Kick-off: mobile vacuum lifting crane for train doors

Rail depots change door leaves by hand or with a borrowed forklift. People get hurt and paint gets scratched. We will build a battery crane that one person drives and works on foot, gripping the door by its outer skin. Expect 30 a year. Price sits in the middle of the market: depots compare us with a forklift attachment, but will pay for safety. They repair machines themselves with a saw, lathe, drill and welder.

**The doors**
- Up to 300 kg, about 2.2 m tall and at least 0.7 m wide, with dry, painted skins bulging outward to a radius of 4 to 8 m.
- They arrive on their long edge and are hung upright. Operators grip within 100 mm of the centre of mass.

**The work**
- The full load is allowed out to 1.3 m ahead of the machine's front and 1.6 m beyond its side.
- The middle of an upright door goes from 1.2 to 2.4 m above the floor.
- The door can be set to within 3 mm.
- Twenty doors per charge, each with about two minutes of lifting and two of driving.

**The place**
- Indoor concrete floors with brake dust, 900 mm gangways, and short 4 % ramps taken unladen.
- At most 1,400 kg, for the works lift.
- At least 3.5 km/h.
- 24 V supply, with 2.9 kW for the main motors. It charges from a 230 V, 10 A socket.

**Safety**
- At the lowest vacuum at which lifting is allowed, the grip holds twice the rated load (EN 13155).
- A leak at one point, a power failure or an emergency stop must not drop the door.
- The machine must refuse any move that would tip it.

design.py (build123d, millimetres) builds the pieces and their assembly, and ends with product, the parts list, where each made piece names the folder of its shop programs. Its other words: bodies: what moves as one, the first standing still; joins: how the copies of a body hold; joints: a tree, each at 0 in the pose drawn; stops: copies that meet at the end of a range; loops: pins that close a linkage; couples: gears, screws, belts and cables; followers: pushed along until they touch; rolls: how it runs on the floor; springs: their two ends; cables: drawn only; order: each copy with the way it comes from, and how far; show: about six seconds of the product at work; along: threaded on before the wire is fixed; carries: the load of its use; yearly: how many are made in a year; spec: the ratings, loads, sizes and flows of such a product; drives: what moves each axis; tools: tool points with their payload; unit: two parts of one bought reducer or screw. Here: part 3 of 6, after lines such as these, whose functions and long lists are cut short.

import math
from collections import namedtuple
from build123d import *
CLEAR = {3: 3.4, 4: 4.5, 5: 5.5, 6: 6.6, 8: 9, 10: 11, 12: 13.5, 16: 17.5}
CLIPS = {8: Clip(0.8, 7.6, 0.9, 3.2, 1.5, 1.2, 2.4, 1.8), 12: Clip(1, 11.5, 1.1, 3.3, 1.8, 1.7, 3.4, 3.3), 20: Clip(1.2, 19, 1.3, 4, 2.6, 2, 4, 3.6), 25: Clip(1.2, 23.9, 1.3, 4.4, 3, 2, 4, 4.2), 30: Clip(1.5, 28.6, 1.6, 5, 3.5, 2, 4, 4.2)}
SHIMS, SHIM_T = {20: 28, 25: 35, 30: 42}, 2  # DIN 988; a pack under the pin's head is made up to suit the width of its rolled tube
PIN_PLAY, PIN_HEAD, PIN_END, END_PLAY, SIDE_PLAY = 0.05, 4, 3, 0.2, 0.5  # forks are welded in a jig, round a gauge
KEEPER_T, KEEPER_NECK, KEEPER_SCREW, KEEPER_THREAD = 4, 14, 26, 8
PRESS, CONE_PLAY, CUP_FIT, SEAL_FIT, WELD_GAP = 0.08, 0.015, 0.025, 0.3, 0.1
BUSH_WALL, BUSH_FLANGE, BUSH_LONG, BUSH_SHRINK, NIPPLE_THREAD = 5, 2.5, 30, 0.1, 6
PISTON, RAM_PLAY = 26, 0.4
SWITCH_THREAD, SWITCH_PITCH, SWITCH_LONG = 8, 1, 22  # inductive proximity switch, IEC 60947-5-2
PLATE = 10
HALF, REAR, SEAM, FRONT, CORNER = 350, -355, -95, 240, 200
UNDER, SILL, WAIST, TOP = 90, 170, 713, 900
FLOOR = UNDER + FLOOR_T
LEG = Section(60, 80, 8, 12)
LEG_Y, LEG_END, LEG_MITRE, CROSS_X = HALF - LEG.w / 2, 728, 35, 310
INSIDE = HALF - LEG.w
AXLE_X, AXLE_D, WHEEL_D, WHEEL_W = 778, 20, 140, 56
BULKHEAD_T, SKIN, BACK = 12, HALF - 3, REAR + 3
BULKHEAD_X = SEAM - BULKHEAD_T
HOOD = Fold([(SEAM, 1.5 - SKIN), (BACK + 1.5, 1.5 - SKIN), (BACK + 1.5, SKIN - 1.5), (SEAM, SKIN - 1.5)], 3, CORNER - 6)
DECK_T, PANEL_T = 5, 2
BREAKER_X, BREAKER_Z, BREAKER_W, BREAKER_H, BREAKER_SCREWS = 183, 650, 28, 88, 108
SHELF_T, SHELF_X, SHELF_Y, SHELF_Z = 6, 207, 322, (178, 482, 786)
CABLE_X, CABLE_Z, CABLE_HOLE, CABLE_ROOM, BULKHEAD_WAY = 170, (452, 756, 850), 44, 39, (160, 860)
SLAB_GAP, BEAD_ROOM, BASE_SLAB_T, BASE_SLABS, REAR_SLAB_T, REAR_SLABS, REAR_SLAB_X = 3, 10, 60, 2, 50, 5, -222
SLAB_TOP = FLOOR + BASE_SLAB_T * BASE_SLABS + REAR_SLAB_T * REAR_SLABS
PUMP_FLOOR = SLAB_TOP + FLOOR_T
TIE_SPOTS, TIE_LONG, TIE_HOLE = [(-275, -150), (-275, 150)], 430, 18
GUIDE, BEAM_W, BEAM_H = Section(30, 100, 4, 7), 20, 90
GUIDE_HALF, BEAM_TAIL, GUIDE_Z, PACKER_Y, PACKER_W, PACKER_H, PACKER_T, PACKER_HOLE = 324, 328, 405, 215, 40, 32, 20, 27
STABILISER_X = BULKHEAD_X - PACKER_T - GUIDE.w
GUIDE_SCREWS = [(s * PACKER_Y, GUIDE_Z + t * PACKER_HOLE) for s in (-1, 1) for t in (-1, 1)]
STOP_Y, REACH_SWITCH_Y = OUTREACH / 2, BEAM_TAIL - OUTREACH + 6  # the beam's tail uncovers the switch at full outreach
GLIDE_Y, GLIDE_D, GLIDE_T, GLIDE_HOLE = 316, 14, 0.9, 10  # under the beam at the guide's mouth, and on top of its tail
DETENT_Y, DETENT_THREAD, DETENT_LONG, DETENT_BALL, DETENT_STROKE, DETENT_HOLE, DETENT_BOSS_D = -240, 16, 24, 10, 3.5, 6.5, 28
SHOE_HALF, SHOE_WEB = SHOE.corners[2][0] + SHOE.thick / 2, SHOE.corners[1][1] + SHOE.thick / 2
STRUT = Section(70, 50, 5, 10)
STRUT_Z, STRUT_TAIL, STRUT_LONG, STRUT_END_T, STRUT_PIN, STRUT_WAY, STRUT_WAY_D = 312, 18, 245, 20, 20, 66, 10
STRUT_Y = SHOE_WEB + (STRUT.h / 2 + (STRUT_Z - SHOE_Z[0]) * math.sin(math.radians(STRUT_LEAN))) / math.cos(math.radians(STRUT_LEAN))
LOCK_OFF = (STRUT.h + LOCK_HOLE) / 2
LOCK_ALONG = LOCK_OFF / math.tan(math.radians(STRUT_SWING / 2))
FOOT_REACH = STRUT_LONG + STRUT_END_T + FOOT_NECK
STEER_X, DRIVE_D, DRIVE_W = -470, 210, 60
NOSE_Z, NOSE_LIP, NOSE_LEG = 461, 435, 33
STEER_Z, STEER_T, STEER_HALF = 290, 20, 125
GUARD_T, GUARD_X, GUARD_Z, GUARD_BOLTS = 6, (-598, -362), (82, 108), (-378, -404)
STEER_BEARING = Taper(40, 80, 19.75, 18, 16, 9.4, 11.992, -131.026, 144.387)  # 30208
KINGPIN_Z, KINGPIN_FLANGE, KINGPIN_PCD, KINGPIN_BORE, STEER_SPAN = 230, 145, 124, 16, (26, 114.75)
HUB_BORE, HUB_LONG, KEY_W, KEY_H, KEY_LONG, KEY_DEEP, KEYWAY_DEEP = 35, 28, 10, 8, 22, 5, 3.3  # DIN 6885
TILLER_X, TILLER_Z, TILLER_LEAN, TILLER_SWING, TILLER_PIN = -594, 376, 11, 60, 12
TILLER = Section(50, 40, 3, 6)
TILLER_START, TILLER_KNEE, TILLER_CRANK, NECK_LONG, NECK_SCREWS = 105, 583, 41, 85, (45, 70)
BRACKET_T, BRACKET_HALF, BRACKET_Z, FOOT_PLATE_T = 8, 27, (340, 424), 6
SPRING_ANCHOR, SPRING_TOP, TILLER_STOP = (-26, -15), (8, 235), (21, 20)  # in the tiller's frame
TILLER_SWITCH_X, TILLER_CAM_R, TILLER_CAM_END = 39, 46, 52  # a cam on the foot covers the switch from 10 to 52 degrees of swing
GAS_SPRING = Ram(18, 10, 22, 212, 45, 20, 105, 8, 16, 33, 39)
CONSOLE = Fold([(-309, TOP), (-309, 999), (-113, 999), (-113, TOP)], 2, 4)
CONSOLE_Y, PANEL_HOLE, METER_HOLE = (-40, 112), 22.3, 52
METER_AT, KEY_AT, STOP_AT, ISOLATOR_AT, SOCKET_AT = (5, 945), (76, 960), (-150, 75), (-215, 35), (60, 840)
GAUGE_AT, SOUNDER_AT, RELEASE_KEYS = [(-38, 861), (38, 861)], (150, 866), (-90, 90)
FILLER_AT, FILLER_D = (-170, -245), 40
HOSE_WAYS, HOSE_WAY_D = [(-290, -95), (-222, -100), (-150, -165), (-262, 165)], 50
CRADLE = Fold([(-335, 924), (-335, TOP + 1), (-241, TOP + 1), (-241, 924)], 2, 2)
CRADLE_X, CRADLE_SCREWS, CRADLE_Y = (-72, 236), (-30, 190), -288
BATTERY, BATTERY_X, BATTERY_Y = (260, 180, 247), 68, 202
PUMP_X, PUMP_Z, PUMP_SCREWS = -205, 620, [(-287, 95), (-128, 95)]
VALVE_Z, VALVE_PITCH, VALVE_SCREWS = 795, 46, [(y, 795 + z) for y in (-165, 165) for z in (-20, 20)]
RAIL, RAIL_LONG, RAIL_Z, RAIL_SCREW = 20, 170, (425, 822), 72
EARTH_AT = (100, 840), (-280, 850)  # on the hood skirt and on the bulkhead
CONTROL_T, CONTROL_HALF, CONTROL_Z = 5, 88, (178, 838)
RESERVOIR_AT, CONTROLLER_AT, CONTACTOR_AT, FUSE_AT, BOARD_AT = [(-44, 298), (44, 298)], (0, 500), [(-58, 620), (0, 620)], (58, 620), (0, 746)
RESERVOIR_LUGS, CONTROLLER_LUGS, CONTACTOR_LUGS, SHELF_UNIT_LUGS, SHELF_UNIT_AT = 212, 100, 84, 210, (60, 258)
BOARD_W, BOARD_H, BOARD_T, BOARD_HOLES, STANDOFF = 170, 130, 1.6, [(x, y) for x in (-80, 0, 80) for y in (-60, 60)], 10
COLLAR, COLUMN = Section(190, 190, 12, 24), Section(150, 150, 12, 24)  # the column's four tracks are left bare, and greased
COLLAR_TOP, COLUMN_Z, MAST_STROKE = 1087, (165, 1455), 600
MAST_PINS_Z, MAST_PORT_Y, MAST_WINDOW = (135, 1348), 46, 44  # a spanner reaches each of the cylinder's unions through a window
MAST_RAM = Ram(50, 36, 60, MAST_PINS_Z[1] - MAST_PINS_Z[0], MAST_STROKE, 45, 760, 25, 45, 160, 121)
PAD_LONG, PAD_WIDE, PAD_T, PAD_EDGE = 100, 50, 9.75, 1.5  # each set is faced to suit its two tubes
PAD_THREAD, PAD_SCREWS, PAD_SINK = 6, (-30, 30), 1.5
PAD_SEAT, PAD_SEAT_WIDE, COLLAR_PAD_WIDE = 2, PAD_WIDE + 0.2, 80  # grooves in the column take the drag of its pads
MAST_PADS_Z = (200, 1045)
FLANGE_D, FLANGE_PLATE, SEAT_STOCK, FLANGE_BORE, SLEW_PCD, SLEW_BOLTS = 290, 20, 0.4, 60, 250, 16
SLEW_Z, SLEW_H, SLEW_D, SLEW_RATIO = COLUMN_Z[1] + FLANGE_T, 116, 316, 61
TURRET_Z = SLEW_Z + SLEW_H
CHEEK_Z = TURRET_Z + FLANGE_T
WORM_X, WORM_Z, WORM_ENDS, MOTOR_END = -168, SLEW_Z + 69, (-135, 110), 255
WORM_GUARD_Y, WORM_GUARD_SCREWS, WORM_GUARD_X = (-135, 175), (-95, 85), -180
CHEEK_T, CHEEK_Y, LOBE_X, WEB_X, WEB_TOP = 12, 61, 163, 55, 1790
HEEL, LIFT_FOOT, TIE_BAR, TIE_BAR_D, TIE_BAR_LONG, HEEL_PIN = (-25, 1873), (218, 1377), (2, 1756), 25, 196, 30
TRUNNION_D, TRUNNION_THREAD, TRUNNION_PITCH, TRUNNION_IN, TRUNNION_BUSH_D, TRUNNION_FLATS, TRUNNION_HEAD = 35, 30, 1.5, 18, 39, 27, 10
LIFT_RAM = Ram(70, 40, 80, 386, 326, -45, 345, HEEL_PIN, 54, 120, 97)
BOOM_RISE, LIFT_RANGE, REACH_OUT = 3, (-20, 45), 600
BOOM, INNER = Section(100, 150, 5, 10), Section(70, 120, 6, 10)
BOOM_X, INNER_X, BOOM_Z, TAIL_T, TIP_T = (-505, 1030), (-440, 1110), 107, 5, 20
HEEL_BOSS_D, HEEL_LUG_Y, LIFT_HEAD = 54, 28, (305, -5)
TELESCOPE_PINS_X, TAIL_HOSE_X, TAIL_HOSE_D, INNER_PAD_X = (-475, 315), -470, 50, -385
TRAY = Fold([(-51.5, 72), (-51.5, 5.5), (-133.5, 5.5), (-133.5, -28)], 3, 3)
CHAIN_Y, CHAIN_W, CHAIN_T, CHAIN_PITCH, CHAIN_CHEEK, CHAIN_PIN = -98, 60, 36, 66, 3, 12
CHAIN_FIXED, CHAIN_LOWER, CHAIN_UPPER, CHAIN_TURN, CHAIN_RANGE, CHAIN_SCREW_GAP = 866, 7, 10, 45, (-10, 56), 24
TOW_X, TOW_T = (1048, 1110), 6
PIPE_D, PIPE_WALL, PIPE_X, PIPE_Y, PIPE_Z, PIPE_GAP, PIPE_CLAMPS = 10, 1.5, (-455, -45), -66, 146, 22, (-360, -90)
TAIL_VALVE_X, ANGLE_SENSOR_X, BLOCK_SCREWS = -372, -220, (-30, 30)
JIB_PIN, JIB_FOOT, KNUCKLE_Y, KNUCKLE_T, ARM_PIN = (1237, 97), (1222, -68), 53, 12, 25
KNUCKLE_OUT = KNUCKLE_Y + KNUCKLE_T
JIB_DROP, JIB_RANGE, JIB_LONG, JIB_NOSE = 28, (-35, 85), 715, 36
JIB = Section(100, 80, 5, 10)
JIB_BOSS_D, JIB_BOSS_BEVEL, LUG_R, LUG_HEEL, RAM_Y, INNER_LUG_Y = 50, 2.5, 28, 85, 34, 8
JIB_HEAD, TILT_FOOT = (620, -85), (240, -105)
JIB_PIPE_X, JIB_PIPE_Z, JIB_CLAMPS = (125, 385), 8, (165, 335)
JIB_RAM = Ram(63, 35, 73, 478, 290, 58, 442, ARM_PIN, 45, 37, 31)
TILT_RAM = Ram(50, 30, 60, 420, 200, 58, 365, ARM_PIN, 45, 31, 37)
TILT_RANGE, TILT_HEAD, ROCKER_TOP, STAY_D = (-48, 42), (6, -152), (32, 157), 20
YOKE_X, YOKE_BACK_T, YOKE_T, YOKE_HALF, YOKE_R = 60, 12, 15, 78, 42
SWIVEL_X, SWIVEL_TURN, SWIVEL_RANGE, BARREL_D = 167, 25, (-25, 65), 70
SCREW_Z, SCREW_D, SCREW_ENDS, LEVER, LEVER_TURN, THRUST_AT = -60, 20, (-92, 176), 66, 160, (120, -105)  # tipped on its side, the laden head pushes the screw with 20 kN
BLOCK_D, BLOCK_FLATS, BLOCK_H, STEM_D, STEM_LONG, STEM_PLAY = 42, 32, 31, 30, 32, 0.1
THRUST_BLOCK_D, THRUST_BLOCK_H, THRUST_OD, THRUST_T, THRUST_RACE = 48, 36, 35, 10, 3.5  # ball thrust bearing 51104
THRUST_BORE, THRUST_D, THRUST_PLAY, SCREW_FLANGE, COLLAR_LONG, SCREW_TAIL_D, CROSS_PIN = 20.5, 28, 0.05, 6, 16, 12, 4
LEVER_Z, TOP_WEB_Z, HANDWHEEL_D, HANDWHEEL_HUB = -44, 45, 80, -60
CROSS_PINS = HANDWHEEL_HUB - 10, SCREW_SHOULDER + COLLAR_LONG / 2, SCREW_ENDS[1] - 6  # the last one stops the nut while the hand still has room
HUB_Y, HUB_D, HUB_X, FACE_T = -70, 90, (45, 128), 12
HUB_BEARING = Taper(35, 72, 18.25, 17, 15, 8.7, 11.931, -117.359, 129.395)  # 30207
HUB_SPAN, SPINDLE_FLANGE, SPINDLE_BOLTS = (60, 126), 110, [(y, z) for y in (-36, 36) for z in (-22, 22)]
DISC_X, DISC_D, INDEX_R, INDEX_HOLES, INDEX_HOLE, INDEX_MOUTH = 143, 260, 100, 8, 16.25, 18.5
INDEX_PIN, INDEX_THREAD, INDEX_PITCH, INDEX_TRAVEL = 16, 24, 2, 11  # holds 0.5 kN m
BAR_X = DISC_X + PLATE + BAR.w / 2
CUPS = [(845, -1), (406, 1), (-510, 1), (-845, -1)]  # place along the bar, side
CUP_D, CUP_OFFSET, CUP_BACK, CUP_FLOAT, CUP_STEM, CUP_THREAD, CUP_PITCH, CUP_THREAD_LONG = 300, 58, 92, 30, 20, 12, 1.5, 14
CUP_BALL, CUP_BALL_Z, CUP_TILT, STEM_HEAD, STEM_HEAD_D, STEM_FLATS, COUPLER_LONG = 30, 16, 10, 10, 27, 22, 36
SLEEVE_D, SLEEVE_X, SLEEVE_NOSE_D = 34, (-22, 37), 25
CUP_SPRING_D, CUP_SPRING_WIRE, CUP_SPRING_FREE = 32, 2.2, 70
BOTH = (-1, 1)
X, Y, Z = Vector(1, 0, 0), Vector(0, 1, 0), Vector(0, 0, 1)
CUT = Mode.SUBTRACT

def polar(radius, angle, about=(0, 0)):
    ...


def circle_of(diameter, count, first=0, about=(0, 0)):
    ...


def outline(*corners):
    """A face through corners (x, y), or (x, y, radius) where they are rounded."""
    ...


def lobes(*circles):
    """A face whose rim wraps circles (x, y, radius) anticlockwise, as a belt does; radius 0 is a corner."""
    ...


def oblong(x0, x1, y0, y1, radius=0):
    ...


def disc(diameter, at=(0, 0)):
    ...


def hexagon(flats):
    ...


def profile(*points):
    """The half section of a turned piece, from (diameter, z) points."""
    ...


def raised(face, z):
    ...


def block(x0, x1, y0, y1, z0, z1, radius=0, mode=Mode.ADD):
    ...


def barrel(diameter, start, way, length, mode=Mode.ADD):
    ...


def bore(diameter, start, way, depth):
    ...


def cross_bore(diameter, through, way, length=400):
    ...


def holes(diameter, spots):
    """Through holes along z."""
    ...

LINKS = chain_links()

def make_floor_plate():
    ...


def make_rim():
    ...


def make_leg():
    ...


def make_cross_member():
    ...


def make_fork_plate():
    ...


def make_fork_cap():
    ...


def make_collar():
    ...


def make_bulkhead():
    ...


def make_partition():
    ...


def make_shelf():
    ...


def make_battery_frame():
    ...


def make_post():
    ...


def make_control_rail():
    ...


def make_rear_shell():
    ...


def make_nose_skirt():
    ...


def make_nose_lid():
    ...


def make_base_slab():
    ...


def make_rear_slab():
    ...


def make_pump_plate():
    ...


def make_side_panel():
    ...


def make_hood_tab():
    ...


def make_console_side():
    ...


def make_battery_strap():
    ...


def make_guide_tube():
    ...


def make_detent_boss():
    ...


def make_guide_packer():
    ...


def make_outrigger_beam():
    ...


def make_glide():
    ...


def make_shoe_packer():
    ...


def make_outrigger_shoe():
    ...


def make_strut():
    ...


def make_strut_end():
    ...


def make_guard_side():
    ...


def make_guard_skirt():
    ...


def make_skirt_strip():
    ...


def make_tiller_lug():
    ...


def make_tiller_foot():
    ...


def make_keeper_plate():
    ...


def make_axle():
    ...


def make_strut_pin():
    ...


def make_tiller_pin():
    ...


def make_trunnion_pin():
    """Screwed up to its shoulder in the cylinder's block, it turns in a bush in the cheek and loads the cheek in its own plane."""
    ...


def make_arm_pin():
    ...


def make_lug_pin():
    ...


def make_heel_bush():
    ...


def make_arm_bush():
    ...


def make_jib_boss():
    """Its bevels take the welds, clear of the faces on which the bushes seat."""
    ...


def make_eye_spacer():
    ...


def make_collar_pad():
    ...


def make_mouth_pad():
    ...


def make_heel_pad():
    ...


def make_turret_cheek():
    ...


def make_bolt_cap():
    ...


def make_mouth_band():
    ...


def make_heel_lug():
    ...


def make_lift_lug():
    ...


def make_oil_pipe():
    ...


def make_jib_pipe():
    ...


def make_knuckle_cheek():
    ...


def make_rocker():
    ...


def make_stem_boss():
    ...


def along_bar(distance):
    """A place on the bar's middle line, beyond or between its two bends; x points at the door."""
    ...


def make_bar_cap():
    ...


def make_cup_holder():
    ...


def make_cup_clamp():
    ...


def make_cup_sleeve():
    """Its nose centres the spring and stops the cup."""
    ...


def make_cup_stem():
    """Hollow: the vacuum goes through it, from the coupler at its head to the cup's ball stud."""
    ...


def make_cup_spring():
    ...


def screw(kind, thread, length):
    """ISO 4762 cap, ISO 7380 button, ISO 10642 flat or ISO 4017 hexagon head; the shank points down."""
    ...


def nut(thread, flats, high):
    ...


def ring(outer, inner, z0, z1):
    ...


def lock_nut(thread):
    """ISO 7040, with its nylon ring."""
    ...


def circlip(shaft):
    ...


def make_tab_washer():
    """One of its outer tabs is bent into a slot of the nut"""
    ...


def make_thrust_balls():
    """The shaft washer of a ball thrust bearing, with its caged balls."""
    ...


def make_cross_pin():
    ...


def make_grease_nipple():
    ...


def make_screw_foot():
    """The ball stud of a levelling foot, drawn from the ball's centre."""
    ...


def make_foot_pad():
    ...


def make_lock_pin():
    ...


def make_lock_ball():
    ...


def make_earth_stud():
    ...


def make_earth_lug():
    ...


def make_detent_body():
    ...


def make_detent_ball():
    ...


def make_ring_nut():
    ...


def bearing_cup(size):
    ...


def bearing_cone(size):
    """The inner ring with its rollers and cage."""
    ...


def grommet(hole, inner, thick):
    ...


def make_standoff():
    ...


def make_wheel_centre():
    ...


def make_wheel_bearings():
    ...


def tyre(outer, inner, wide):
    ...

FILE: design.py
def ram_barrel(ram, valve=(0, 0, 0, 0), trunnion=False):
    """A cylinder's tube along x from its foot pin; valve: the start, length, width and height of its holding valve."""
    base = ram.start - 14 if trunnion else max(ram.start - 16, ram.pin / 2 + 6)
    with BuildPart() as part:
        barrel(ram.tube, X * base, X, ram.front - base)
        chamfer(part.edges().filter_by(GeomType.CIRCLE), ram.tube / 30)
        if trunnion:
            block(-27, 27, -ram.foot_w / 2, ram.foot_w / 2, -ram.tube / 2 - 3, ram.tube / 2 + 3, 4)
            for s in BOTH:
                bore(TRUNNION_THREAD, Y * s * ram.foot_w / 2, Y * -s, TRUNNION_IN + 2)
        else:
            barrel(ram.eye, Y * -ram.foot_w / 2, Y, ram.foot_w)
            barrel(min(0.8 * ram.eye, ram.foot_w - 1), (0, 0, 0), X, base + 2)
            cross_bore(ram.pin, (0, 0, 0), Y)
        if valve[1]:
            block(valve[0], valve[0] + valve[1], -valve[2] / 2, valve[2] / 2, -ram.tube / 2 - valve[3], -ram.tube / 4, 2)
            barrel(9, (valve[0] + valve[1] - 2, 0, -ram.tube / 2 - 3), X, ram.front - valve[0] - valve[1] - 22)  # pipe to the rod side
        bore(ram.bore, X * ram.start, X, ram.stroke + PISTON)
        bore(ram.rod + RAM_PLAY, X * (ram.start + 1), X, ram.front - ram.start)
    return part.part


def make_mast_barrel():
    """Two pipes lead from its holding valve to unions that face the collar's windows."""
    with BuildPart() as part:
        add(ram_barrel(MAST_RAM))
        block(40, 100, -54, -27, -55, 55, 2)
        barrel(9, (98, -33, 0), X, MAST_RAM.front - 120)  # pipe to the rod side
        for s in BOTH:
            barrel(PIPE_D, (0, -42, s * MAST_PORT_Y), X, 42)
            barrel(14, (0, -34, s * MAST_PORT_Y), -Y, 46)
            extrude(Plane.XZ.offset(60) * Pos(0, s * MAST_PORT_Y) * hexagon(17), 8)
    return part.part


def ram_rod(ram):
    """Piston, rod and eye, drawn closed."""
    with BuildPart() as part:
        barrel(ram.bore - RAM_PLAY, X * ram.start, X, PISTON)
        barrel(ram.rod, X * ram.start, X, ram.closed - ram.start - ram.pin / 2 - 1)
        for s in BOTH:
            block(ram.front + 1, ram.closed, s * ram.head_w / 2, s * ram.head_w, -ram.rod, ram.rod, mode=CUT)
        barrel(ram.eye, (ram.closed, -ram.head_w / 2, 0), Y, ram.head_w)
        cross_bore(ram.pin, X * ram.closed, Y)
    return part.part


def make_slew_housing():
    """Drawn from the column flange's face, with its worm barrel toward the tiller."""
    worm = Vector(WORM_X, WORM_ENDS[0], WORM_Z - SLEW_Z)
    with BuildPart() as part:
        revolve(profile((150, 0), (284, 0), (284, 12), (278, 12), (278, 18), (284, 18), (284, 30), (SLEW_D - 4, 30), (SLEW_D, 32), (SLEW_D, 102), (SLEW_D - 4, 104), (150, 104)), Axis.Z)
        barrel(72, worm, Y, WORM_ENDS[1] - WORM_ENDS[0])
        block(WORM_X, -110, -80, 80, 36, 100)
        for y in WORM_GUARD_SCREWS:
            barrel(20, (WORM_GUARD_X, y, worm.Z), Z, TURRET_Z - WORM_Z)
            bore(6, (WORM_GUARD_X, y, SLEW_H), -Z, 12)
        revolve(profile((200, 44), (304, 44), (304, 94), (281, 94), (281, 110), (200, 110)), Axis.Z, mode=CUT)
        bore(45, worm + Y * 14, Y, WORM_ENDS[1] - WORM_ENDS[0])
        for x, y in circle_of(SLEW_PCD, SLEW_BOLTS):
            bore(12, (x, y, 0), Z, 26)
    return part.part


def make_slew_ring():
    with BuildPart() as part:
        revolve(profile((200.4, 44.2), (302, 44.2), (302, 93.8), (280, 93.8), (280, SLEW_H), (200.4, SLEW_H)), Axis.Z)
        revolve(Plane.XZ * disc(45.2, (-WORM_X, WORM_Z - SLEW_Z)), Axis.Z, mode=CUT)  # the worm wheel's throat
        for x, y in circle_of(SLEW_PCD, SLEW_BOLTS):
            bore(12, (x, y, SLEW_H), -Z, 26)
    return part.part


def make_slew_worm():
    with BuildPart() as part:
        barrel(44.6, Z * (WORM_ENDS[0] + 14.1), Z, WORM_ENDS[1] - WORM_ENDS[0] - 14.2)
        barrel(25, Z * (WORM_ENDS[1] - 1), Z, 50)
    return part.part


def make_worm_cap():
    with BuildPart() as part:
        extrude(disc(56), 6)
        extrude(raised(hexagon(19), 6), 9)
        for x, y in circle_of(42, 4, 45):
            barrel(9, (x, y, 6), Z, 4)
    return part.part


def make_slew_motor():
    long = MOTOR_END - WORM_ENDS[1]
    with BuildPart() as part:
        revolve(profile((0, 50), (25.1, 50), (25.1, 0), (88, 0), (88, 14), (74, 16), (74, 50), (84, 54), (84, long - 34), (78, long - 30), (78, long - 16), (52, long - 10), (48, long), (0, long)), Axis.Z)
        block(-24, 24, -54, -20, 22, 66, 3)  # ports with crossover relief valves
    return part.part


def make_slew_switch():
    with BuildPart() as part:
        block(-15, 15, -15, 15, -72, -12, 3)
        barrel(18, Z * -12, Z, 12)
        barrel(14, Z * -84, Z, 12)
    return part.part


def chain_link(foot=False):
    """A link along x from its bores to its pins, drawn in side view; the chain bends toward -y, and a foot has two tapped pads."""
    half, wide, far = CHAIN_T / 2, CHAIN_W / 2, CHAIN_PITCH
    notch, seam = (half * math.tan(math.radians(turn + 2)) for turn in (CHAIN_RANGE[1], -CHAIN_RANGE[0]))
    inner = wide - 2 * CHAIN_CHEEK - 0.2
    with BuildPart() as part:
        for near, tip, sign, levels in ((0, far, -1, (wide - CHAIN_CHEEK, wide)), (far, 0, 1, (inner, wide - CHAIN_CHEEK - 0.2))):
            cheek = disc(CHAIN_T, (near, 0)) + outline((near, half), (near, -half), (tip + sign * (notch + 4), -half), (tip + sign * 4, 0), (tip + sign * (seam + 6), half)) - disc(CHAIN_T + 0.6, (tip, 0))
            for s in BOTH:
                extrude(raised(cheek.face(), s * levels[0]), levels[1] - levels[0], dir=Z * s)
        for s in BOTH:
            block(half + 4, far - half - 4, -half / 2, half / 2, *sorted((s * inner, s * wide)))
            barrel(CHAIN_PIN - 0.3, (far, 0, s * inner), Z * s, wide - inner)
        block(3, far - 3, half - 3, half, -inner, inner)
        for low, high in ((-half, (7 if foot else 3) - half), (half - (7 if foot else 3), half)):
            block(half + 6, far - half - 6, low, high, -inner - 1, inner + 1)
        cross_bore(CHAIN_PIN, (0, 0, 0), Z)
        for s in BOTH if foot else ():
            cross_bore(6, (far / 2, 0, s * CHAIN_SCREW_GAP / 2), Y)
    return part.part


def make_pipe_clamp():
    with BuildPart() as part:
        block(-15, 15, -22, 22, 0, 30, 3)
        holes(CLEAR[5], [(0, 0)])
        for s in BOTH:
            cross_bore(PIPE_D, (0, s * PIPE_GAP / 2, -PIPE_Y - BOOM.w / 2), X)
    return part.part


def make_pipe_union():
    with BuildPart() as part:
        extrude(raised(hexagon(17), -14), 13)
        barrel(14, Z * -2, Z, 30)
        extrude(raised(hexagon(17), 4), 8)
        extrude(raised(hexagon(17), 17), 14)
        bore(PIPE_D, Z * -14, Z, 14)
        bore(7, (0, 0, 0), Z, 31)
    return part.part


def make_tail_valve():
    with BuildPart() as part:
        block(-48, 48, -46, 14, 0, 40, 2)
        holes(CLEAR[5], [(x, 0) for x in BLOCK_SCREWS])
        extrude(Plane.YZ.offset(48) * Pos(-28, 20) * hexagon(22), 24)
        for x in (-22, 8):
            extrude(Pos(x, -26, 40) * hexagon(17), 14)
    return part.part


def make_jib_valve():
    with BuildPart() as part:
        block(-22, 92, -26, 26, 0, 40, 2)
        holes(CLEAR[5], [(0, s * 14) for s in BOTH])
        for y in (-12, 12):
            extrude(Plane.YZ.offset(-22) * Pos(y, 20) * hexagon(17), -46)
        barrel(30, (55, 26, 20), Y, 22)
    return part.part


def make_angle_sensor():
    with BuildPart() as part:
        block(-40, 40, -12, 12, 0, 4, 4)
        block(-22, 22, -20, 20, 0, 24, 4)
        holes(CLEAR[5], [(x, 0) for x in BLOCK_SCREWS])
    return part.part


def make_tiller_head():
    """Drawn from the end of the neck, along z; the grips lie along y."""
    with BuildPart() as part:
        block(-TILLER.w / 2 + TILLER.wall + 0.1, TILLER.w / 2 - TILLER.wall - 0.1, -TILLER.h / 2 + TILLER.wall + 0.1, TILLER.h / 2 - TILLER.wall - 0.1, -52, 0, 4)
        loft([raised(oblong(-low, high, -half, half, 12), z) for z, low, high, half in ((0, 28, 30, 26), (60, 29, 38, 36), (140, 29, 38, 42), (205, 24, 26, 42))])
        with BuildSketch(Plane.YZ.offset(-20)):
            add(outline((-24, 8), (24, 8), (150, 105, 45), (150, 200, 40), (-150, 200, 40), (-150, 105, 45)))
            add(outline((-20, 42), (20, 42), (122, 120, 20), (122, 170, 14), (-122, 170, 14), (-122, 120, 20)), mode=CUT)
        extrude(amount=30)
        for z in NECK_SCREWS:
            bore(6, (TILLER.wall - TILLER.w / 2, 0, z - NECK_LONG), X, 16)
    return part.part


def make_butterfly():
    with BuildPart() as part:
        extrude(lobes((-5, 180, 24), (30, 160, 9)), 26)
        extrude(oblong(-20, 10, 170, 210), 26, mode=CUT)
    return part.part


def make_belly_button():
    with BuildPart() as part:
        loft([raised(oblong(-high, high, -half, half, 12), z) for z, high, half in ((205, 27, 46), (226, 27, 46), (240, 21, 40), (247, 14, 30))])
    return part.part


def make_battery():
    long, wide, high = BATTERY
    with BuildPart() as part:
        block(-long / 2, long / 2, -wide / 2, wide / 2, 0, high, 8)
        chamfer(part.faces().sort_by(Axis.Z)[-1].edges(), 4)
        for s in BOTH:
            barrel(20, (s * 100, 0, high), Z, 16)  # posts
            barrel(28, (s * 45, 55, high), Z, 10)  # vent valves
    return part.part


def make_post_fuses():
    """Drawn on the battery's lid, about its post."""
    with BuildPart() as part:
        block(-18, 18, -56, 16, 1, 15, 4)
        block(-18, 18, -56, -20, 15, 24, 4)
        holes(20, [(0, 0)])
    return part.part


def make_pump_block():
    low = PUMP_FLOOR - PUMP_Z
    with BuildPart() as part:
        block(-65, 60, 60, 130, low, 70, 4)
        block(-95, 92, 62, 128, low, low + 10, 4)
        for x, y in PUMP_SCREWS:
            bore(CLEAR[10], (x - PUMP_X, y, low), Z, 10)
    return part.part


def make_pump_motor():
    with BuildPart() as part:
        revolve(profile((0, 0), (120, 0), (120, 12), (114, 12), (114, 150), (104, 165), (0, 165)), Axis.Z)
        for x in (-18, 18):
            barrel(12, (x, 0, 125), -Y, 72)  # terminals
    return part.part


def make_oil_tank():
    filler = Vector(FILLER_AT[0] - PUMP_X, FILLER_AT[1], 0)
    with BuildPart() as part:
        block(-90, 90, -270, 60, -92, 100)
        fillet(part.edges().filter_by(Axis.Y), 20)
        barrel(FILLER_D, filler, Z, TOP + 20 - PUMP_Z)
        block(-78, 78, -266, 56, -88, 96, mode=CUT)
        bore(FILLER_D - 8, filler, Z, TOP)
    return part.part


def make_filler_cap():
    with BuildPart() as part:
        revolve(Plane.XZ * outline((FILLER_D / 2, 0), (33, 0), (33, 34, 10), (0, 34), (0, 18), (FILLER_D / 2, 18)), Axis.Z)
    return part.part


def make_valve_bank():
    """Drawn on its mounting face: five working sections and a dump section."""
    with BuildPart() as part:
        block(-178, 178, -32, 32, 0, 8)
        block(-152, 152, -32, 32, 0, 20)
        for k in range(6):
            x = (k - 2.5) * VALVE_PITCH
            block(x - VALVE_PITCH / 2 + 0.5, x + VALVE_PITCH / 2 - 0.5, -34, 34, 0, 80)
            for s in BOTH:
                barrel(36, (x, s * 34, 58), Y * s, 36)  # coils
                extrude(Pos(x, s * 16, 80) * hexagon(17), 10)
        holes(CLEAR[8], [(y, z - VALVE_Z) for y, z in VALVE_SCREWS])
    return part.part


def boxed_unit(wide, long, high, lugs, thread, terminals=()):
    """A housed unit on a foot with two screw holes."""
    with BuildPart() as part:
        block(-min(wide / 2, 14), min(wide / 2, 14), -lugs / 2 - 8, lugs / 2 + 8, 0, 3, 3)
        block(-wide / 2, wide / 2, -long / 2, long / 2, 0, high, 5)
        holes(CLEAR[thread], [(0, s * lugs / 2) for s in BOTH])
        for x, y in terminals:
            barrel(10, (x, y, high), Z, 10)
    return part.part


def make_vacuum_reservoir():
    with BuildPart() as part:
        block(-10, 10, -RESERVOIR_LUGS / 2 - 8, RESERVOIR_LUGS / 2 + 8, 0, 3, 3)
        barrel(80, (0, -94, 42), Y, 150)
        block(-26, 26, 55, 94, 2, 74, 3)  # check valve, grip valve, filter and switch
        bore(76, (0, -92, 42), Y, 144)
        holes(CLEAR[5], [(0, s * RESERVOIR_LUGS / 2) for s in BOTH])
    return part.part


def make_vacuum_pump():
    with BuildPart() as part:
        block(-30, 30, -SHELF_UNIT_LUGS / 2 - 8, SHELF_UNIT_LUGS / 2 + 8, 0, 3, 3)
        barrel(72, (0, -90, 38), Y, 110)
        block(-45, 45, 19, 90, 2, 86, 6)
        holes(CLEAR[6], [(0, s * SHELF_UNIT_LUGS / 2) for s in BOTH])
    return part.part


def make_breaker():
    with BuildPart() as part:
        block(-18, 18, -BREAKER_SCREWS / 2 - 7, BREAKER_SCREWS / 2 + 7, -20, 0, 2)
        block(0.5 - BREAKER_W / 2, BREAKER_W / 2 - 0.5, 0.5 - BREAKER_H / 2, BREAKER_H / 2 - 0.5, 0, 5, 2)
        block(-6, 6, -34, 14, 5, 14, 2)
        for s in BOTH:
            bore(4, (0, s * BREAKER_SCREWS / 2, 0), -Z, 10)
    return part.part


def make_breaker_lever():
    with BuildPart() as part:
        block(-12, 12, 18, 42, 5, 16, 3)
    return part.part


def panel_unit(neck, *head):
    """A button, switch or meter on a threaded neck; head: the (diameter, height) corners of what stands on the panel."""
    with BuildPart() as part:
        revolve(profile((0, -42), (neck - 3, -42), (neck - 3, -16), (neck, -16), (neck, 0), *head, (0, head[-1][1])), Axis.Z)
    return part.part


def make_isolator():
    with BuildPart() as part:
        add(panel_unit(22, (34, 0), (34, 8), (20, 10), (20, 16)))
        block(-30, 30, -9, 9, 16, 30, 6)
    return part.part


def make_key_switch():
    with BuildPart() as part:
        add(panel_unit(22, (30, 0), (30, 8), (18, 12)))
        block(-1.5, 1.5, -11, 11, 12, 34)
    return part.part


def make_pendant():
    with BuildPart() as part:
        block(-148, 148, -42, 42, 0, 48, 14)
        chamfer(part.faces().sort_by(Axis.Z)[-1].edges(), 6)
        block(100, 138, -30, 30, 48, 56, 8)  # seat of the stop button
        for x in CRADLE_SCREWS:
            bore(16, (x - sum(CRADLE_X) / 2, 0, 0), Z, 4)  # keyholes that drop over the cradle's screws
        for x in RELEASE_KEYS:
            bore(20, (x, 42, 30), -Y, 6)  # wells of the two release keys, one for each hand
    return part.part


def make_pendant_keys():
    with BuildPart() as part:
        block(-130, 90, -30, 30, 48, 49, 6)
        for k in range(6):
            for s in BOTH:
                barrel(20, (-110 + 36 * k, s * 14, 49), Z, 4)
    return part.part


def make_pendant_gland():
    with BuildPart() as part:
        revolve(profile((0, 0), (26, 0), (26, 14), (20, 16), (14, 70), (0, 70)), Axis.Z)
    return part.part


def make_handwheel():
    with BuildPart() as part:
        revolve(Plane.XZ * outline((SCREW_TAIL_D / 2, 0), (14, 0), (14, -17), (26, -20), (26, -15, 2), (HANDWHEEL_D / 2, -15, 6), (HANDWHEEL_D / 2, -33, 6), (26, -33, 2), (26, -26), (12, -26), (12, -31), (SCREW_TAIL_D / 2, -31)), Axis.Z)
        cross_bore(CROSS_PIN, Z * (CROSS_PINS[0] - HANDWHEEL_HUB), X)
    return part.part


def make_hub_cap():
    with BuildPart() as part:
        revolve(profile((0, -5), (HUB_D - 10, -5), (HUB_D - 6, -3), (HUB_D - 6, 0), (HUB_BEARING.outer + SEAL_FIT, 0), (HUB_BEARING.outer + SEAL_FIT, 8), (HUB_BEARING.outer - 4, 8), (HUB_BEARING.outer - 4, -2), (0, -2)), Axis.Z)
    return part.part


def make_plunger_body():
    with BuildPart() as part:
        extrude(hexagon(27), 10)
        barrel(INDEX_THREAD, (0, 0, 0), -Z, DISC_X - HUB_X[1] + FACE_T - 0.5)
        holes(8.1, [(0, 0)])
        bore(INDEX_PIN + 0.1, Z * -4.5, -Z, 40)
    return part.part


def make_plunger_pin():
    tip = HUB_X[1] - FACE_T - DISC_X - PLATE + 1
    with BuildPart() as part:
        revolve(profile((0, tip), (INDEX_PIN - 2, tip), (INDEX_PIN - 0.05, tip + 1), (INDEX_PIN - 0.05, -15.5), (8, -15.5), (8, 10), (20, 10), (18, 26), (33, 32), (33, 39), (28, 42), (0, 42)), Axis.Z)
    return part.part


def make_cup_stud():
    """The hollow ball stud of a cup; its flange seats the spring."""
    with BuildPart() as part:
        revolve(profile((0, -CUP_THREAD_LONG), (CUP_THREAD, -CUP_THREAD_LONG), (CUP_THREAD, 0), (CUP_SPRING_D, 0), (CUP_SPRING_D, 3), (16, 3), (16, CUP_BALL_Z), (0, CUP_BALL_Z)), Axis.Z)
        with Locations((0, 0, CUP_BALL_Z)):
            Sphere(CUP_BALL / 2)
        holes(6, [(0, 0)])
    return part.part


def make_cup_plate():
    with BuildPart() as part:
        revolve(profile((12, 8), (40, 8), (44, 22), (CUP_D - 44, 24), (CUP_D - 38, 27), (CUP_D - 38, 34), (12, 34)), Axis.Z)
        with Locations((0, 0, CUP_BALL_Z)):
            Sphere(CUP_BALL / 2 + 0.05, mode=CUT)
    return part.part


def make_cup_coupler():
    with BuildPart() as part:
        revolve(profile((6, -9), (CUP_THREAD, -9), (CUP_THREAD, 0), (15, 0), (15, 9), (19, 10), (19, 24), (13, 26), (13, COUPLER_LONG), (6, COUPLER_LONG)), Axis.Z)
        extrude(hexagon(17) - disc(6), 7)
    return part.part


def make_cup_seal():
    with BuildPart() as part:
        revolve(profile((CUP_D - 38, 27), (CUP_D - 26, 27), (CUP_D - 22, 36), (CUP_D, 50), (CUP_D - 4, 53), (CUP_D - 44, 40), (CUP_D - 60, 40), (CUP_D - 60, 34), (CUP_D - 38, 34)), Axis.Z)
    return part.part


# Places


def at(point, way=Z, across=None):
    return Location(Plane(Vector(point), x_dir=across, z_dir=way))


def side(y, x=0, z=0):
    """For a piece drawn in side view: its thickness runs from y toward the near side."""
    return Pos(x, y, z) * Rot(90, 0, 0)


def facing(x, y=0, z=0):
    """For a piece drawn in front view: its thickness runs forward from x."""
    return at((x, y, z), X, Y)


def pair(inner, thick, x=0, z=0):
    return [side(-inner, x, z), side(inner + thick, x, z)]


def across(point, grip, y=0):
    """A pin that goes in from the near side."""
    return at((point[0], y - grip / 2, point[1]), Y)


def clipped(place, grip):
    return place * Pos(0, 0, grip + END_PLAY)


def shimmed(place):
    return place * Pos(0, 0, -SHIM_T)


def bushes(point, gap):
    return [at((point[0], s * (gap / 2 - BUSH_FLANGE - SIDE_PLAY), point[1]), Y * -s) for s in BOTH]


def spot(frame, x=0, y=0, z=0):
    return (frame * Pos(x, y, z)).position


def way(frame, direction):
    return spot(frame, *direction) - frame.position


def pads(frame, section, z, crosswise, out):
    """Four pads that stand on a tube's outer faces, or face inward from its inner ones."""
    walls = [(X * s, section.w / 2) for s in BOTH] + [(Y * s, section.h / 2) for s in BOTH]
    return [frame * at(n * (half if out else half - section.wall) + Z * z, n if out else -n, Z.cross(n) if crosswise else Z) for n, half in walls]


def pad_screws(places, wall=0):
    """Through the pads, or through a wall of that thickness into them."""
    return [place * (at((x, 0, -wall), -Z) if wall else Pos(x, 0, PAD_T - PAD_SINK)) for place in places for x in PAD_SCREWS]


def ram_places(ram, foot, head, axis=Y):
    """The barrel's place and the rod's, between two pins."""
    line = head - foot
    place = at(foot, line.cross(axis), line)
    return place, place * Pos(line.length - ram.closed, 0, 0)


WORLD = Location()
CHAIN_SEATS = TRAY.corners[1][1] - TRAY.thick / 2, BOOM_Z - CHAIN_T / 2 - TOW_T
STEERING = Pos(STEER_X, 0, KINGPIN_Z)
DRIVE = Pos(STEER_X, 0, DRIVE_D / 2)
TILLER_FRAME = Pos(TILLER_X, 0, TILLER_Z) * Rot(0, -TILLER_LEAN, 0)
NECK = TILLER_FRAME * Pos(0, 0, TILLER_KNEE) * Rot(0, -TILLER_CRANK, 0)
GRIP = NECK * Pos(0, 0, NECK_LONG)
STABILISERS = [Pos(STABILISER_X, 0, 0) * Rot(0, 0, turn) for turn in (0, 180)]
STRUTS = [frame * at((0, STRUT_Y, STRUT_Z), Y, X) for frame in STABILISERS]
GUIDES = [frame * Pos(-GUIDE.w / 2, 0, GUIDE_Z) for frame in STABILISERS]
DETENTS = [guide * Pos(0, DETENT_Y, 0) for guide in GUIDES]
REACH_SWITCHES = [guide * Pos(0, REACH_SWITCH_Y, GUIDE.h / 2 - GUIDE.wall) for guide in GUIDES]
STRUT_SWITCHES = [frame * at((0, 0.5 - STRUT.h / 2, LOCK_ALONG), Y) for frame in STRUTS]
STRUT_PINS = [at(frame.position - X * SHOE_HALF, X) for frame in STRUTS]
LOCK_PINS = [at(spot(frame, 0, LOCK_OFF, LOCK_ALONG) - X * SHOE_HALF, X, -Z) for frame in STRUTS]
FEET = [frame * at(Z * FOOT_REACH, -Z, X) for frame in STRUTS]
TILLER_SWITCH = at((TILLER_X + TILLER_SWITCH_X, BRACKET_HALF, TILLER_Z), Y)
EARTHS = [at((x, y, z), X, -Z) for x, (y, z) in zip((BACK + HOOD.thick, SEAM), EARTH_AT)]
GUARD_MID = (sum(GUARD_X) / 2, sum(GUARD_Z) / 2)
SKIRTS = [at((GUARD_MID[0], s * (STEER_HALF + GUARD_T), GUARD_MID[1]), Y * s, X * -s) for s in BOTH] + [at((GUARD_X[0] - GUARD_T, 0, GUARD_MID[1]), -X, -Y)]
BATTERIES = [Pos(BATTERY_X, 0, z) * Rot(0, 0, turn) for turn in (180, 0) for z in SHELF_Z[:2]]
POSTS_X, POSTS_Z = [BATTERY_X + 100 * s for s in BOTH], [z + BATTERY[2] + 16 for z in SHELF_Z[:2]]
BREAKERS = [at((BREAKER_X, s * SKIN, BREAKER_Z), Y * s, X * -s) for s in BOTH]
CONTROLS = facing(COLLAR.w / 2 + RAIL + CONTROL_T)
BOARD = CONTROLS * Pos(*BOARD_AT, STANDOFF)
CONSOLE_REAR, CONSOLE_TOP = CONSOLE.corners[1][0] - CONSOLE.thick / 2, CONSOLE.corners[1][1] + CONSOLE.thick / 2
BUTTONS = [at((*STOP_AT, CONSOLE_TOP)), at((*ISOLATOR_AT, CONSOLE_TOP)), at((CONSOLE_REAR, *KEY_AT), -X, Y), at((BACK, *SOCKET_AT), -X, Y), at((CONSOLE_REAR, *METER_AT), -X, Y)]
GAUGES, SOUNDER = [facing(FRONT, *place) for place in GAUGE_AT], facing(FRONT, *SOUNDER_AT)
PENDANT = Pos(sum(CRADLE_X) / 2, CRADLE_Y, TOP + CRADLE.thick)
ARM = Pos(HEEL[0], 0, HEEL[1]) * Rot(0, -BOOM_RISE, 0)
BOOM_AXIS = ARM * facing(0, 0, BOOM_Z)
CHAIN = [ARM * side(CHAIN_Y, x, z) * Rot(0, 0, heading) for x, z, heading in LINKS]
JIB_FRAME = ARM * Pos(JIB_PIN[0], 0, JIB_PIN[1]) * Rot(0, JIB_DROP, 0)
HEAD = JIB_FRAME * Pos(JIB_LONG, 0, 0) * Rot(0, BOOM_RISE - JIB_DROP, 0)
SWIVEL = HEAD * Pos(SWIVEL_X, 0, 0) * Rot(0, 0, SWIVEL_TURN)
HUB = SWIVEL * facing(0, HUB_Y)
BAR_FRAME = SWIVEL * Pos(BAR_X, HUB_Y, 0)
HOLDERS = [BAR_FRAME * along_bar(distance) * at((0, 0, 0), X, Y * hand) for distance, hand in CUPS]
STEMS = [holder * Pos(CUP_OFFSET, 0, 0) for holder in HOLDERS]
THRUST, NUT = spot(HEAD, *THRUST_AT, SCREW_Z), spot(SWIVEL, *polar(LEVER, LEVER_TURN), SCREW_Z)
SCREW = at(THRUST, NUT - THRUST, Z)

THRUST_BLOCK, SCREW_NUT = at(spot(HEAD, *THRUST_AT, -YOKE_HALF), -Z, NUT - THRUST), at(spot(SWIVEL, *polar(LEVER, LEVER_TURN), LEVER_Z), Z, NUT - THRUST)
THRUST_BEARINGS = [SCREW * at(Z * s * BLOCK_FLATS / 2, Z * s) for s in BOTH]
PLUNGER = HUB * at((0, -INDEX_R, HUB_X[1] - FACE_T), -Z)
RING_NUTS = [STEERING * Pos(0, 0, STEER_SPAN[1] + HUB_LONG), HUB * at(Z * HUB_SPAN[0], -Z, X)]
COUPLERS = [stem * at(Z * (SLEEVE_X[0] - STEM_HEAD), -Z) for stem in STEMS]
MAST_PADS, COLUMN_PADS = pads(WORLD, COLLAR, MAST_PADS_Z[1], True, False), [place * Pos(0, 0, -PAD_SEAT) for place in pads(WORLD, COLUMN, MAST_PADS_Z[0], True, True)]
BOOM_PADS, INNER_PADS = pads(BOOM_AXIS, BOOM, BOOM_X[1] - PAD_LONG / 2, False, False), pads(BOOM_AXIS, INNER, INNER_PAD_X, False, True)
MAST_PLACE = at(Z * MAST_PINS_Z[0], -Y, Z), at(Z * MAST_PINS_Z[0], -X, Z)
LIFT_PINS = Vector(LIFT_FOOT[0], 0, LIFT_FOOT[1]), spot(ARM, LIFT_HEAD[0], 0, LIFT_HEAD[1])
JIB_PINS = spot(ARM, JIB_FOOT[0], RAM_Y, JIB_FOOT[1]), spot(JIB_FRAME, JIB_HEAD[0], RAM_Y, JIB_HEAD[1])
TILT_PINS = spot(JIB_FRAME, TILT_FOOT[0], -RAM_Y, TILT_FOOT[1]), spot(HEAD, TILT_HEAD[0], -RAM_Y, TILT_HEAD[1])
SPRING_PINS = spot(TILLER_FRAME, SPRING_TOP[0], 0, SPRING_TOP[1]), spot(TILLER_FRAME, SPRING_ANCHOR[0], 0, SPRING_ANCHOR[1])
LIFT_PLACE, JIB_PLACE, TILT_PLACE, SPRING_PLACE = (ram_places(ram, *pins) for ram, pins in ((LIFT_RAM, LIFT_PINS), (JIB_RAM, JIB_PINS), (TILT_RAM, TILT_PINS), (GAS_SPRING, SPRING_PINS)))
TELESCOPE_PLACE = ARM * Pos(TELESCOPE_PINS_X[0], 0, BOOM_Z)
ARM_GRIP, LUG_GRIP, BRACKET_GRIP = 2 * KNUCKLE_OUT, JIB.w / 2 + PLATE - INNER_LUG_Y, 2 * (BRACKET_HALF + BRACKET_T)
AXLES = [at((AXLE_X, s * (HALF + PLATE), WHEEL_D / 2), Y * -s) for s in BOTH]
KEEPERS = [*[at(axle.position, Y * s, X * -s) for axle, s in zip(AXLES, BOTH)], facing(COLLAR.w / 2, 0, MAST_PINS_Z[0])]
TRUNNIONS = [at((LIFT_FOOT[0], s * LIFT_RAM.foot_w / 2, LIFT_FOOT[1]), Y * -s, X * -s) for s in BOTH]
ARM_PINS = [ARM * across(JIB_PIN, ARM_GRIP), ARM * across(JIB_FOOT, ARM_GRIP), HEAD * across((0, 0), ARM_GRIP), HEAD * across(TILT_HEAD, ARM_GRIP)]
LUG_PINS = [JIB_FRAME * at((x, s * (JIB.w / 2 + PLATE), z), Y * -s) for (x, z), s in ((JIB_HEAD, 1), (TILT_FOOT, -1))]
MAST_FOOT_PIN, MAST_HEAD_PIN = at((COLLAR.w / 2, 0, MAST_PINS_Z[0]), -X), across((0, MAST_PINS_Z[1]), COLUMN.h)
HEEL_PIN_PLACE, LIFT_PIN = across(HEEL, 2 * (CHEEK_Y + CHEEK_T)), ARM * across(LIFT_HEAD, BOOM.w + 2 * PLATE)
TELESCOPE_PINS = [ARM * across((x, BOOM_Z), tube.w) for x, tube in zip(TELESCOPE_PINS_X, (BOOM, INNER))]
SWIVEL_PIN = SWIVEL * at(Z * (YOKE_HALF + YOKE_T), -Z)
TILLER_PINS = [TILLER_FRAME * across(point, BRACKET_GRIP) for point in ((0, 0), TILLER_STOP)]  # pivot and stop
ANCHOR_PIN, EYE_PIN = TILLER_FRAME * across(SPRING_ANCHOR, BRACKET_GRIP), TILLER_FRAME * across(SPRING_TOP, TILLER.h)
BOSSES = [ARM * side(0), JIB_FRAME * side(0), JIB_FRAME * side(0, JIB_LONG) * Rot(0, 0, 180), SWIVEL * Rot(0, 0, -90)]
NIPPLES = [place * at(X * (WELD_GAP - outer / 2), -X) for place, outer in zip(BOSSES, (HEEL_BOSS_D, JIB_BOSS_D, JIB_BOSS_D, BARREL_D))]
STEER_BEARINGS = [STEERING * at(Z * (STEER_SPAN[0] + STEER_BEARING.wide), -Z), STEERING * at(Z * (STEER_SPAN[1] - STEER_BEARING.wide))]
HUB_BEARINGS = [HUB * at(Z * (HUB_SPAN[0] + HUB_BEARING.wide), -Z), HUB * at(Z * (HUB_SPAN[1] - HUB_BEARING.wide))]
COLUMN_BOLTS, TURRET_BOLTS = ([at((x, y, z), out, X) for x, y in circle_of(SLEW_PCD, SLEW_BOLTS)] for z, out in ((COLUMN_Z[1], -Z), (CHEEK_Z, Z)))
WORM = at((WORM_X, 0, WORM_Z), Y, -X)
PIPES = [ARM * facing(0, PIPE_Y, PIPE_Z + s * PIPE_GAP / 2) for s in BOTH]
JIB_PIPES = [JIB_FRAME * facing(0, PIPE_Y, JIB_PIPE_Z + s * PIPE_GAP / 2) for s in BOTH]
CLAMPS = [ARM * side(-BOOM.w / 2, x, PIPE_Z) for x in PIPE_CLAMPS] + [JIB_FRAME * side(-JIB.w / 2, x, JIB_PIPE_Z) for x in JIB_CLAMPS]

if __name__ == "__main__":
    leg, fork_plate, fork_cap, partition, shelf, post, control_rail = make_leg(), make_fork_plate(), make_fork_cap(), make_partition(), make_shelf(), make_post(), make_control_rail()
    base_slab, rear_slab, side_panel, console_side, battery, battery_strap = make_base_slab(), make_rear_slab(), make_side_panel(), make_console_side(), make_battery(), make_battery_strap()
    guide_tube, guide_packer, outrigger_beam, outrigger_shoe, strut, strut_end = make_guide_tube(), make_guide_packer(), make_outrigger_beam(), make_outrigger_shoe(), make_strut(), make_strut_end()
    screw_foot, foot_pad, guard_side, guard_skirt, skirt_strip = make_screw_foot(), make_foot_pad(), make_guard_side(), make_guard_skirt(), make_skirt_strip()
    tiller_lug, tiller_foot, butterfly, axle, wheel_centre, wheel_bearings = make_tiller_lug(), make_tiller_foot(), make_butterfly(), make_axle(), make_wheel_centre(), make_wheel_bearings()
    mouth_pad, heel_pad, turret_cheek, heel_lug, lift_lug, heel_bush, arm_bush = make_mouth_pad(), make_heel_pad(), make_turret_cheek(), make_heel_lug(), make_lift_lug(), make_heel_bush(), make_arm_bush()
    trunnion_pin, arm_pin, lug_pin, knuckle_cheek, jib_boss, eye_spacer, rocker = make_trunnion_pin(), make_arm_pin(), make_lug_pin(), make_knuckle_cheek(), make_jib_boss(), make_eye_spacer(), make_rocker()
    oil_pipe, pipe_clamp, pipe_union, bar_cap, cup_holder, cup_clamp, cup_sleeve = make_oil_pipe(), make_pipe_clamp(), make_pipe_union(), make_bar_cap(), make_cup_holder(), make_cup_clamp(), make_cup_sleeve()
    cup_stem, cup_spring, cup_plate, cup_seal, reservoir, breaker, breaker_lever = make_cup_stem(), make_cup_spring(), make_cup_plate(), make_cup_seal(), make_vacuum_reservoir(), make_breaker(), make_breaker_lever()
    wheel_tread, ring_nut, contactor = tyre(WHEEL_D, WHEEL_D - 22, WHEEL_W), make_ring_nut(), boxed_unit(52, 66, 62, CONTACTOR_LUGS, 5, [(-14, 15), (14, 15)])
    steer_cup, steer_cone, hub_cup, hub_cone = bearing_cup(STEER_BEARING), bearing_cone(STEER_BEARING), bearing_cup(HUB_BEARING), bearing_cone(HUB_BEARING)
    clip = {shaft: circlip(shaft) for shaft in CLIPS}
    cap = {size: screw("cap", *size) for size in ((3, 6), (5, 8), (5, 10), (5, 35), (5, 45), (6, 10), (8, 12), (8, 20), (8, 30), (8, 65), (10, 10), (10, 12), (10, 16), (10, 20), (10, 25), (12, 30), (12, 40))}
    button = {size: screw("button", *size) for size in ((4, 8), (5, 8), (6, 8), (6, 10), (6, 12), (6, 16))}
    bolt = {size: screw("hexagon", *size) for size in ((8, 12), (10, 25), (12, 25))}
    shim = {shaft: ring(outer, shaft, 0, SHIM_T) for shaft, outer in SHIMS.items()}
    pad_screw, collar_screw, tie_nut, earth_nut = screw("flat", PAD_THREAD, 16), screw("flat", PAD_THREAD, 18), lock_nut(16), nut(6, 10, 5.2)
    detent_boss, detent_body, detent_ball, glide, shoe_packer, hood_tab = make_detent_boss(), make_detent_body(), make_detent_ball(), make_glide(), make_shoe_packer(), make_hood_tab()
    strut_pin, lock_pin, lock_ball, keeper_plate, collar_pad, mouth_band = make_strut_pin(), make_lock_pin(), make_lock_ball(), make_keeper_plate(), make_collar_pad(), make_mouth_band()
    tiller_pin, stem_boss, nipple, tab_washer, jib_pipe, cup_stud, cup_coupler = make_tiller_pin(), make_stem_boss(), make_grease_nipple(), make_tab_washer(), make_jib_pipe(), make_cup_stud(), make_cup_coupler()
    thrust_race, thrust_balls, trunnion_bush = ring(THRUST_OD, SCREW_D + 1, 0, THRUST_RACE), make_thrust_balls(), ring(TRUNNION_BUSH_D, TRUNNION_D, 0, CHEEK_T)
    proximity_switch, strut_grommet = ring(SWITCH_THREAD, 0, 0, SWITCH_LONG), grommet(STRUT_WAY_D, 6.5, STRUT.wall)
    partition_grommet, bulkhead_grommet = grommet(CABLE_HOLE, CABLE_ROOM, PLATE), grommet(CABLE_HOLE, CABLE_ROOM, BULKHEAD_T)
    dial, dial_ring, release_key = panel_unit(METER_HOLE - 0.5, (60, 0), (60, 4), (56, 7), (48, 7), (48, 5)), ring(62, METER_HOLE - 0.5, 0, 8), ring(16, 0, 0, 4)
    earth_stud, earth_lug, cross_pin, bolt_cap = make_earth_stud(), make_earth_lug(), make_cross_pin(), make_bolt_cap()
    link, chain_foot, battery_frame, hood_grommet = chain_link(), chain_link(True), make_battery_frame(), grommet(HOSE_WAY_D, 42, HOOD.thick)
    tie_rod, standoff, panel_nut = ring(16, 0, -TIE_LONG, 0), make_standoff(), nut(22, 27, 4)
    assembly = Compound(children=[
        Pos(0, 0, UNDER) * make_floor_plate(),  # Floor plate-1
        Pos(0, 0, UNDER) * make_rim(),  # Rim-1
        *[facing(SEAM, s * LEG_Y, UNDER + LEG.h / 2) * leg for s in BOTH],  # Leg
        side(INSIDE, CROSS_X + LEG.w / 2, UNDER + LEG.h / 2) * make_cross_member(),  # Cross member-1
        *[side(y) * fork_plate for y in (-HALF, PLATE - INSIDE, INSIDE, HALF + PLATE)],  # Fork plate
        *[place * fork_cap for place in pair(INSIDE, LEG.w)],  # Fork cap
        Pos(0, 0, FLOOR) * make_collar(),  # Collar-1
        facing(BULKHEAD_X) * make_bulkhead(),  # Bulkhead-1
        *[place * partition for place in pair(COLLAR.h / 2, PLATE)],  # Partition
        *[place * shelf for place in [at(Z * z, -Z, X) for z in SHELF_Z] + [Pos(0, 0, z - SHELF_T) for z in SHELF_Z]],  # Shelf
        *[Pos(x, s * SKIN, SILL) * Rot(0, 0, turn) * post for x, s, turn in ((SEAM, -1, 0), (FRONT - PANEL_T, -1, 90), (FRONT - PANEL_T, 1, 180), (SEAM, 1, 270))],  # Post
        *[frame * battery_frame for frame in [Pos(0, 0, z) * turn for turn in (Pos(0, 0, SHELF_T) * Rot(180, 0, 0), WORLD) for z in SHELF_Z[:2]]],  # Battery frame
        *[side(0, COLLAR.w / 2, z) * control_rail for z in RAIL_Z],  # Control rail
        make_rear_shell(),  # Rear shell-1
        make_nose_skirt(),  # Nose skirt-1
        Pos(0, 0, NOSE_Z) * make_nose_lid(),  # Nose lid-1
        *[place * axle for place in AXLES],  # Axle
        *[place * keeper_plate for place in KEEPERS],  # Keeper plate
        *[place * Pos(0, KEEPER_SCREW, KEEPER_T) * bolt[KEEPER_THREAD, 12] for place in KEEPERS],  # Keeper screw
        *[side(s * LEG_Y, AXLE_X, WHEEL_D / 2) * wheel_centre for s in BOTH],  # Wheel centre
        *[side(s * LEG_Y, AXLE_X, WHEEL_D / 2) * wheel_tread for s in BOTH],  # Wheel tread
        *[side(s * LEG_Y, AXLE_X, WHEEL_D / 2) * wheel_bearings for s in BOTH],  # Wheel bearings
        *[Pos(0, 0, FLOOR + k * BASE_SLAB_T) * base_slab for k in range(BASE_SLABS)],  # Base slab
        *[Pos(0, 0, SLAB_TOP - k * REAR_SLAB_T) * rear_slab for k in range(REAR_SLABS, 0, -1)],  # Rear slab
        Pos(0, 0, SLAB_TOP) * make_pump_plate(),  # Pump plate-1
        *[Pos(x, y, UNDER + TIE_LONG) * tie_rod for x, y in TIE_SPOTS],  # Tie rod
        *[Pos(x, y, PUMP_FLOOR) * tie_nut for x, y in TIE_SPOTS],  # Tie nut
        *[guide * side(0) * guide_tube for guide in GUIDES],  # Guide tube
        *[facing(BULKHEAD_X - PACKER_T, y, z) * guide_packer for y, z in GUIDE_SCREWS],  # Guide packer
        *[facing(SEAM, y, z) * cap[12, 30] for y, z in GUIDE_SCREWS],  # Guide screw
        *[guide * at((0, -GLIDE_Y, GUIDE.wall - GUIDE.h / 2), -Z) * glide for guide in GUIDES],  # Glide
        *[guide * at((0, GLIDE_Y, BEAM_H / 2), -Z) * glide for guide in GUIDES],  # Glide
        *[place * proximity_switch for place in REACH_SWITCHES],  # Reach switch
        *[place * Pos(0, 0, GUIDE.h / 2) * detent_boss for place in DETENTS],  # Detent boss
        *[place * at(Z * (GUIDE.h / 2 - GUIDE.wall), -Z) * detent_body for place in DETENTS],  # Detent body
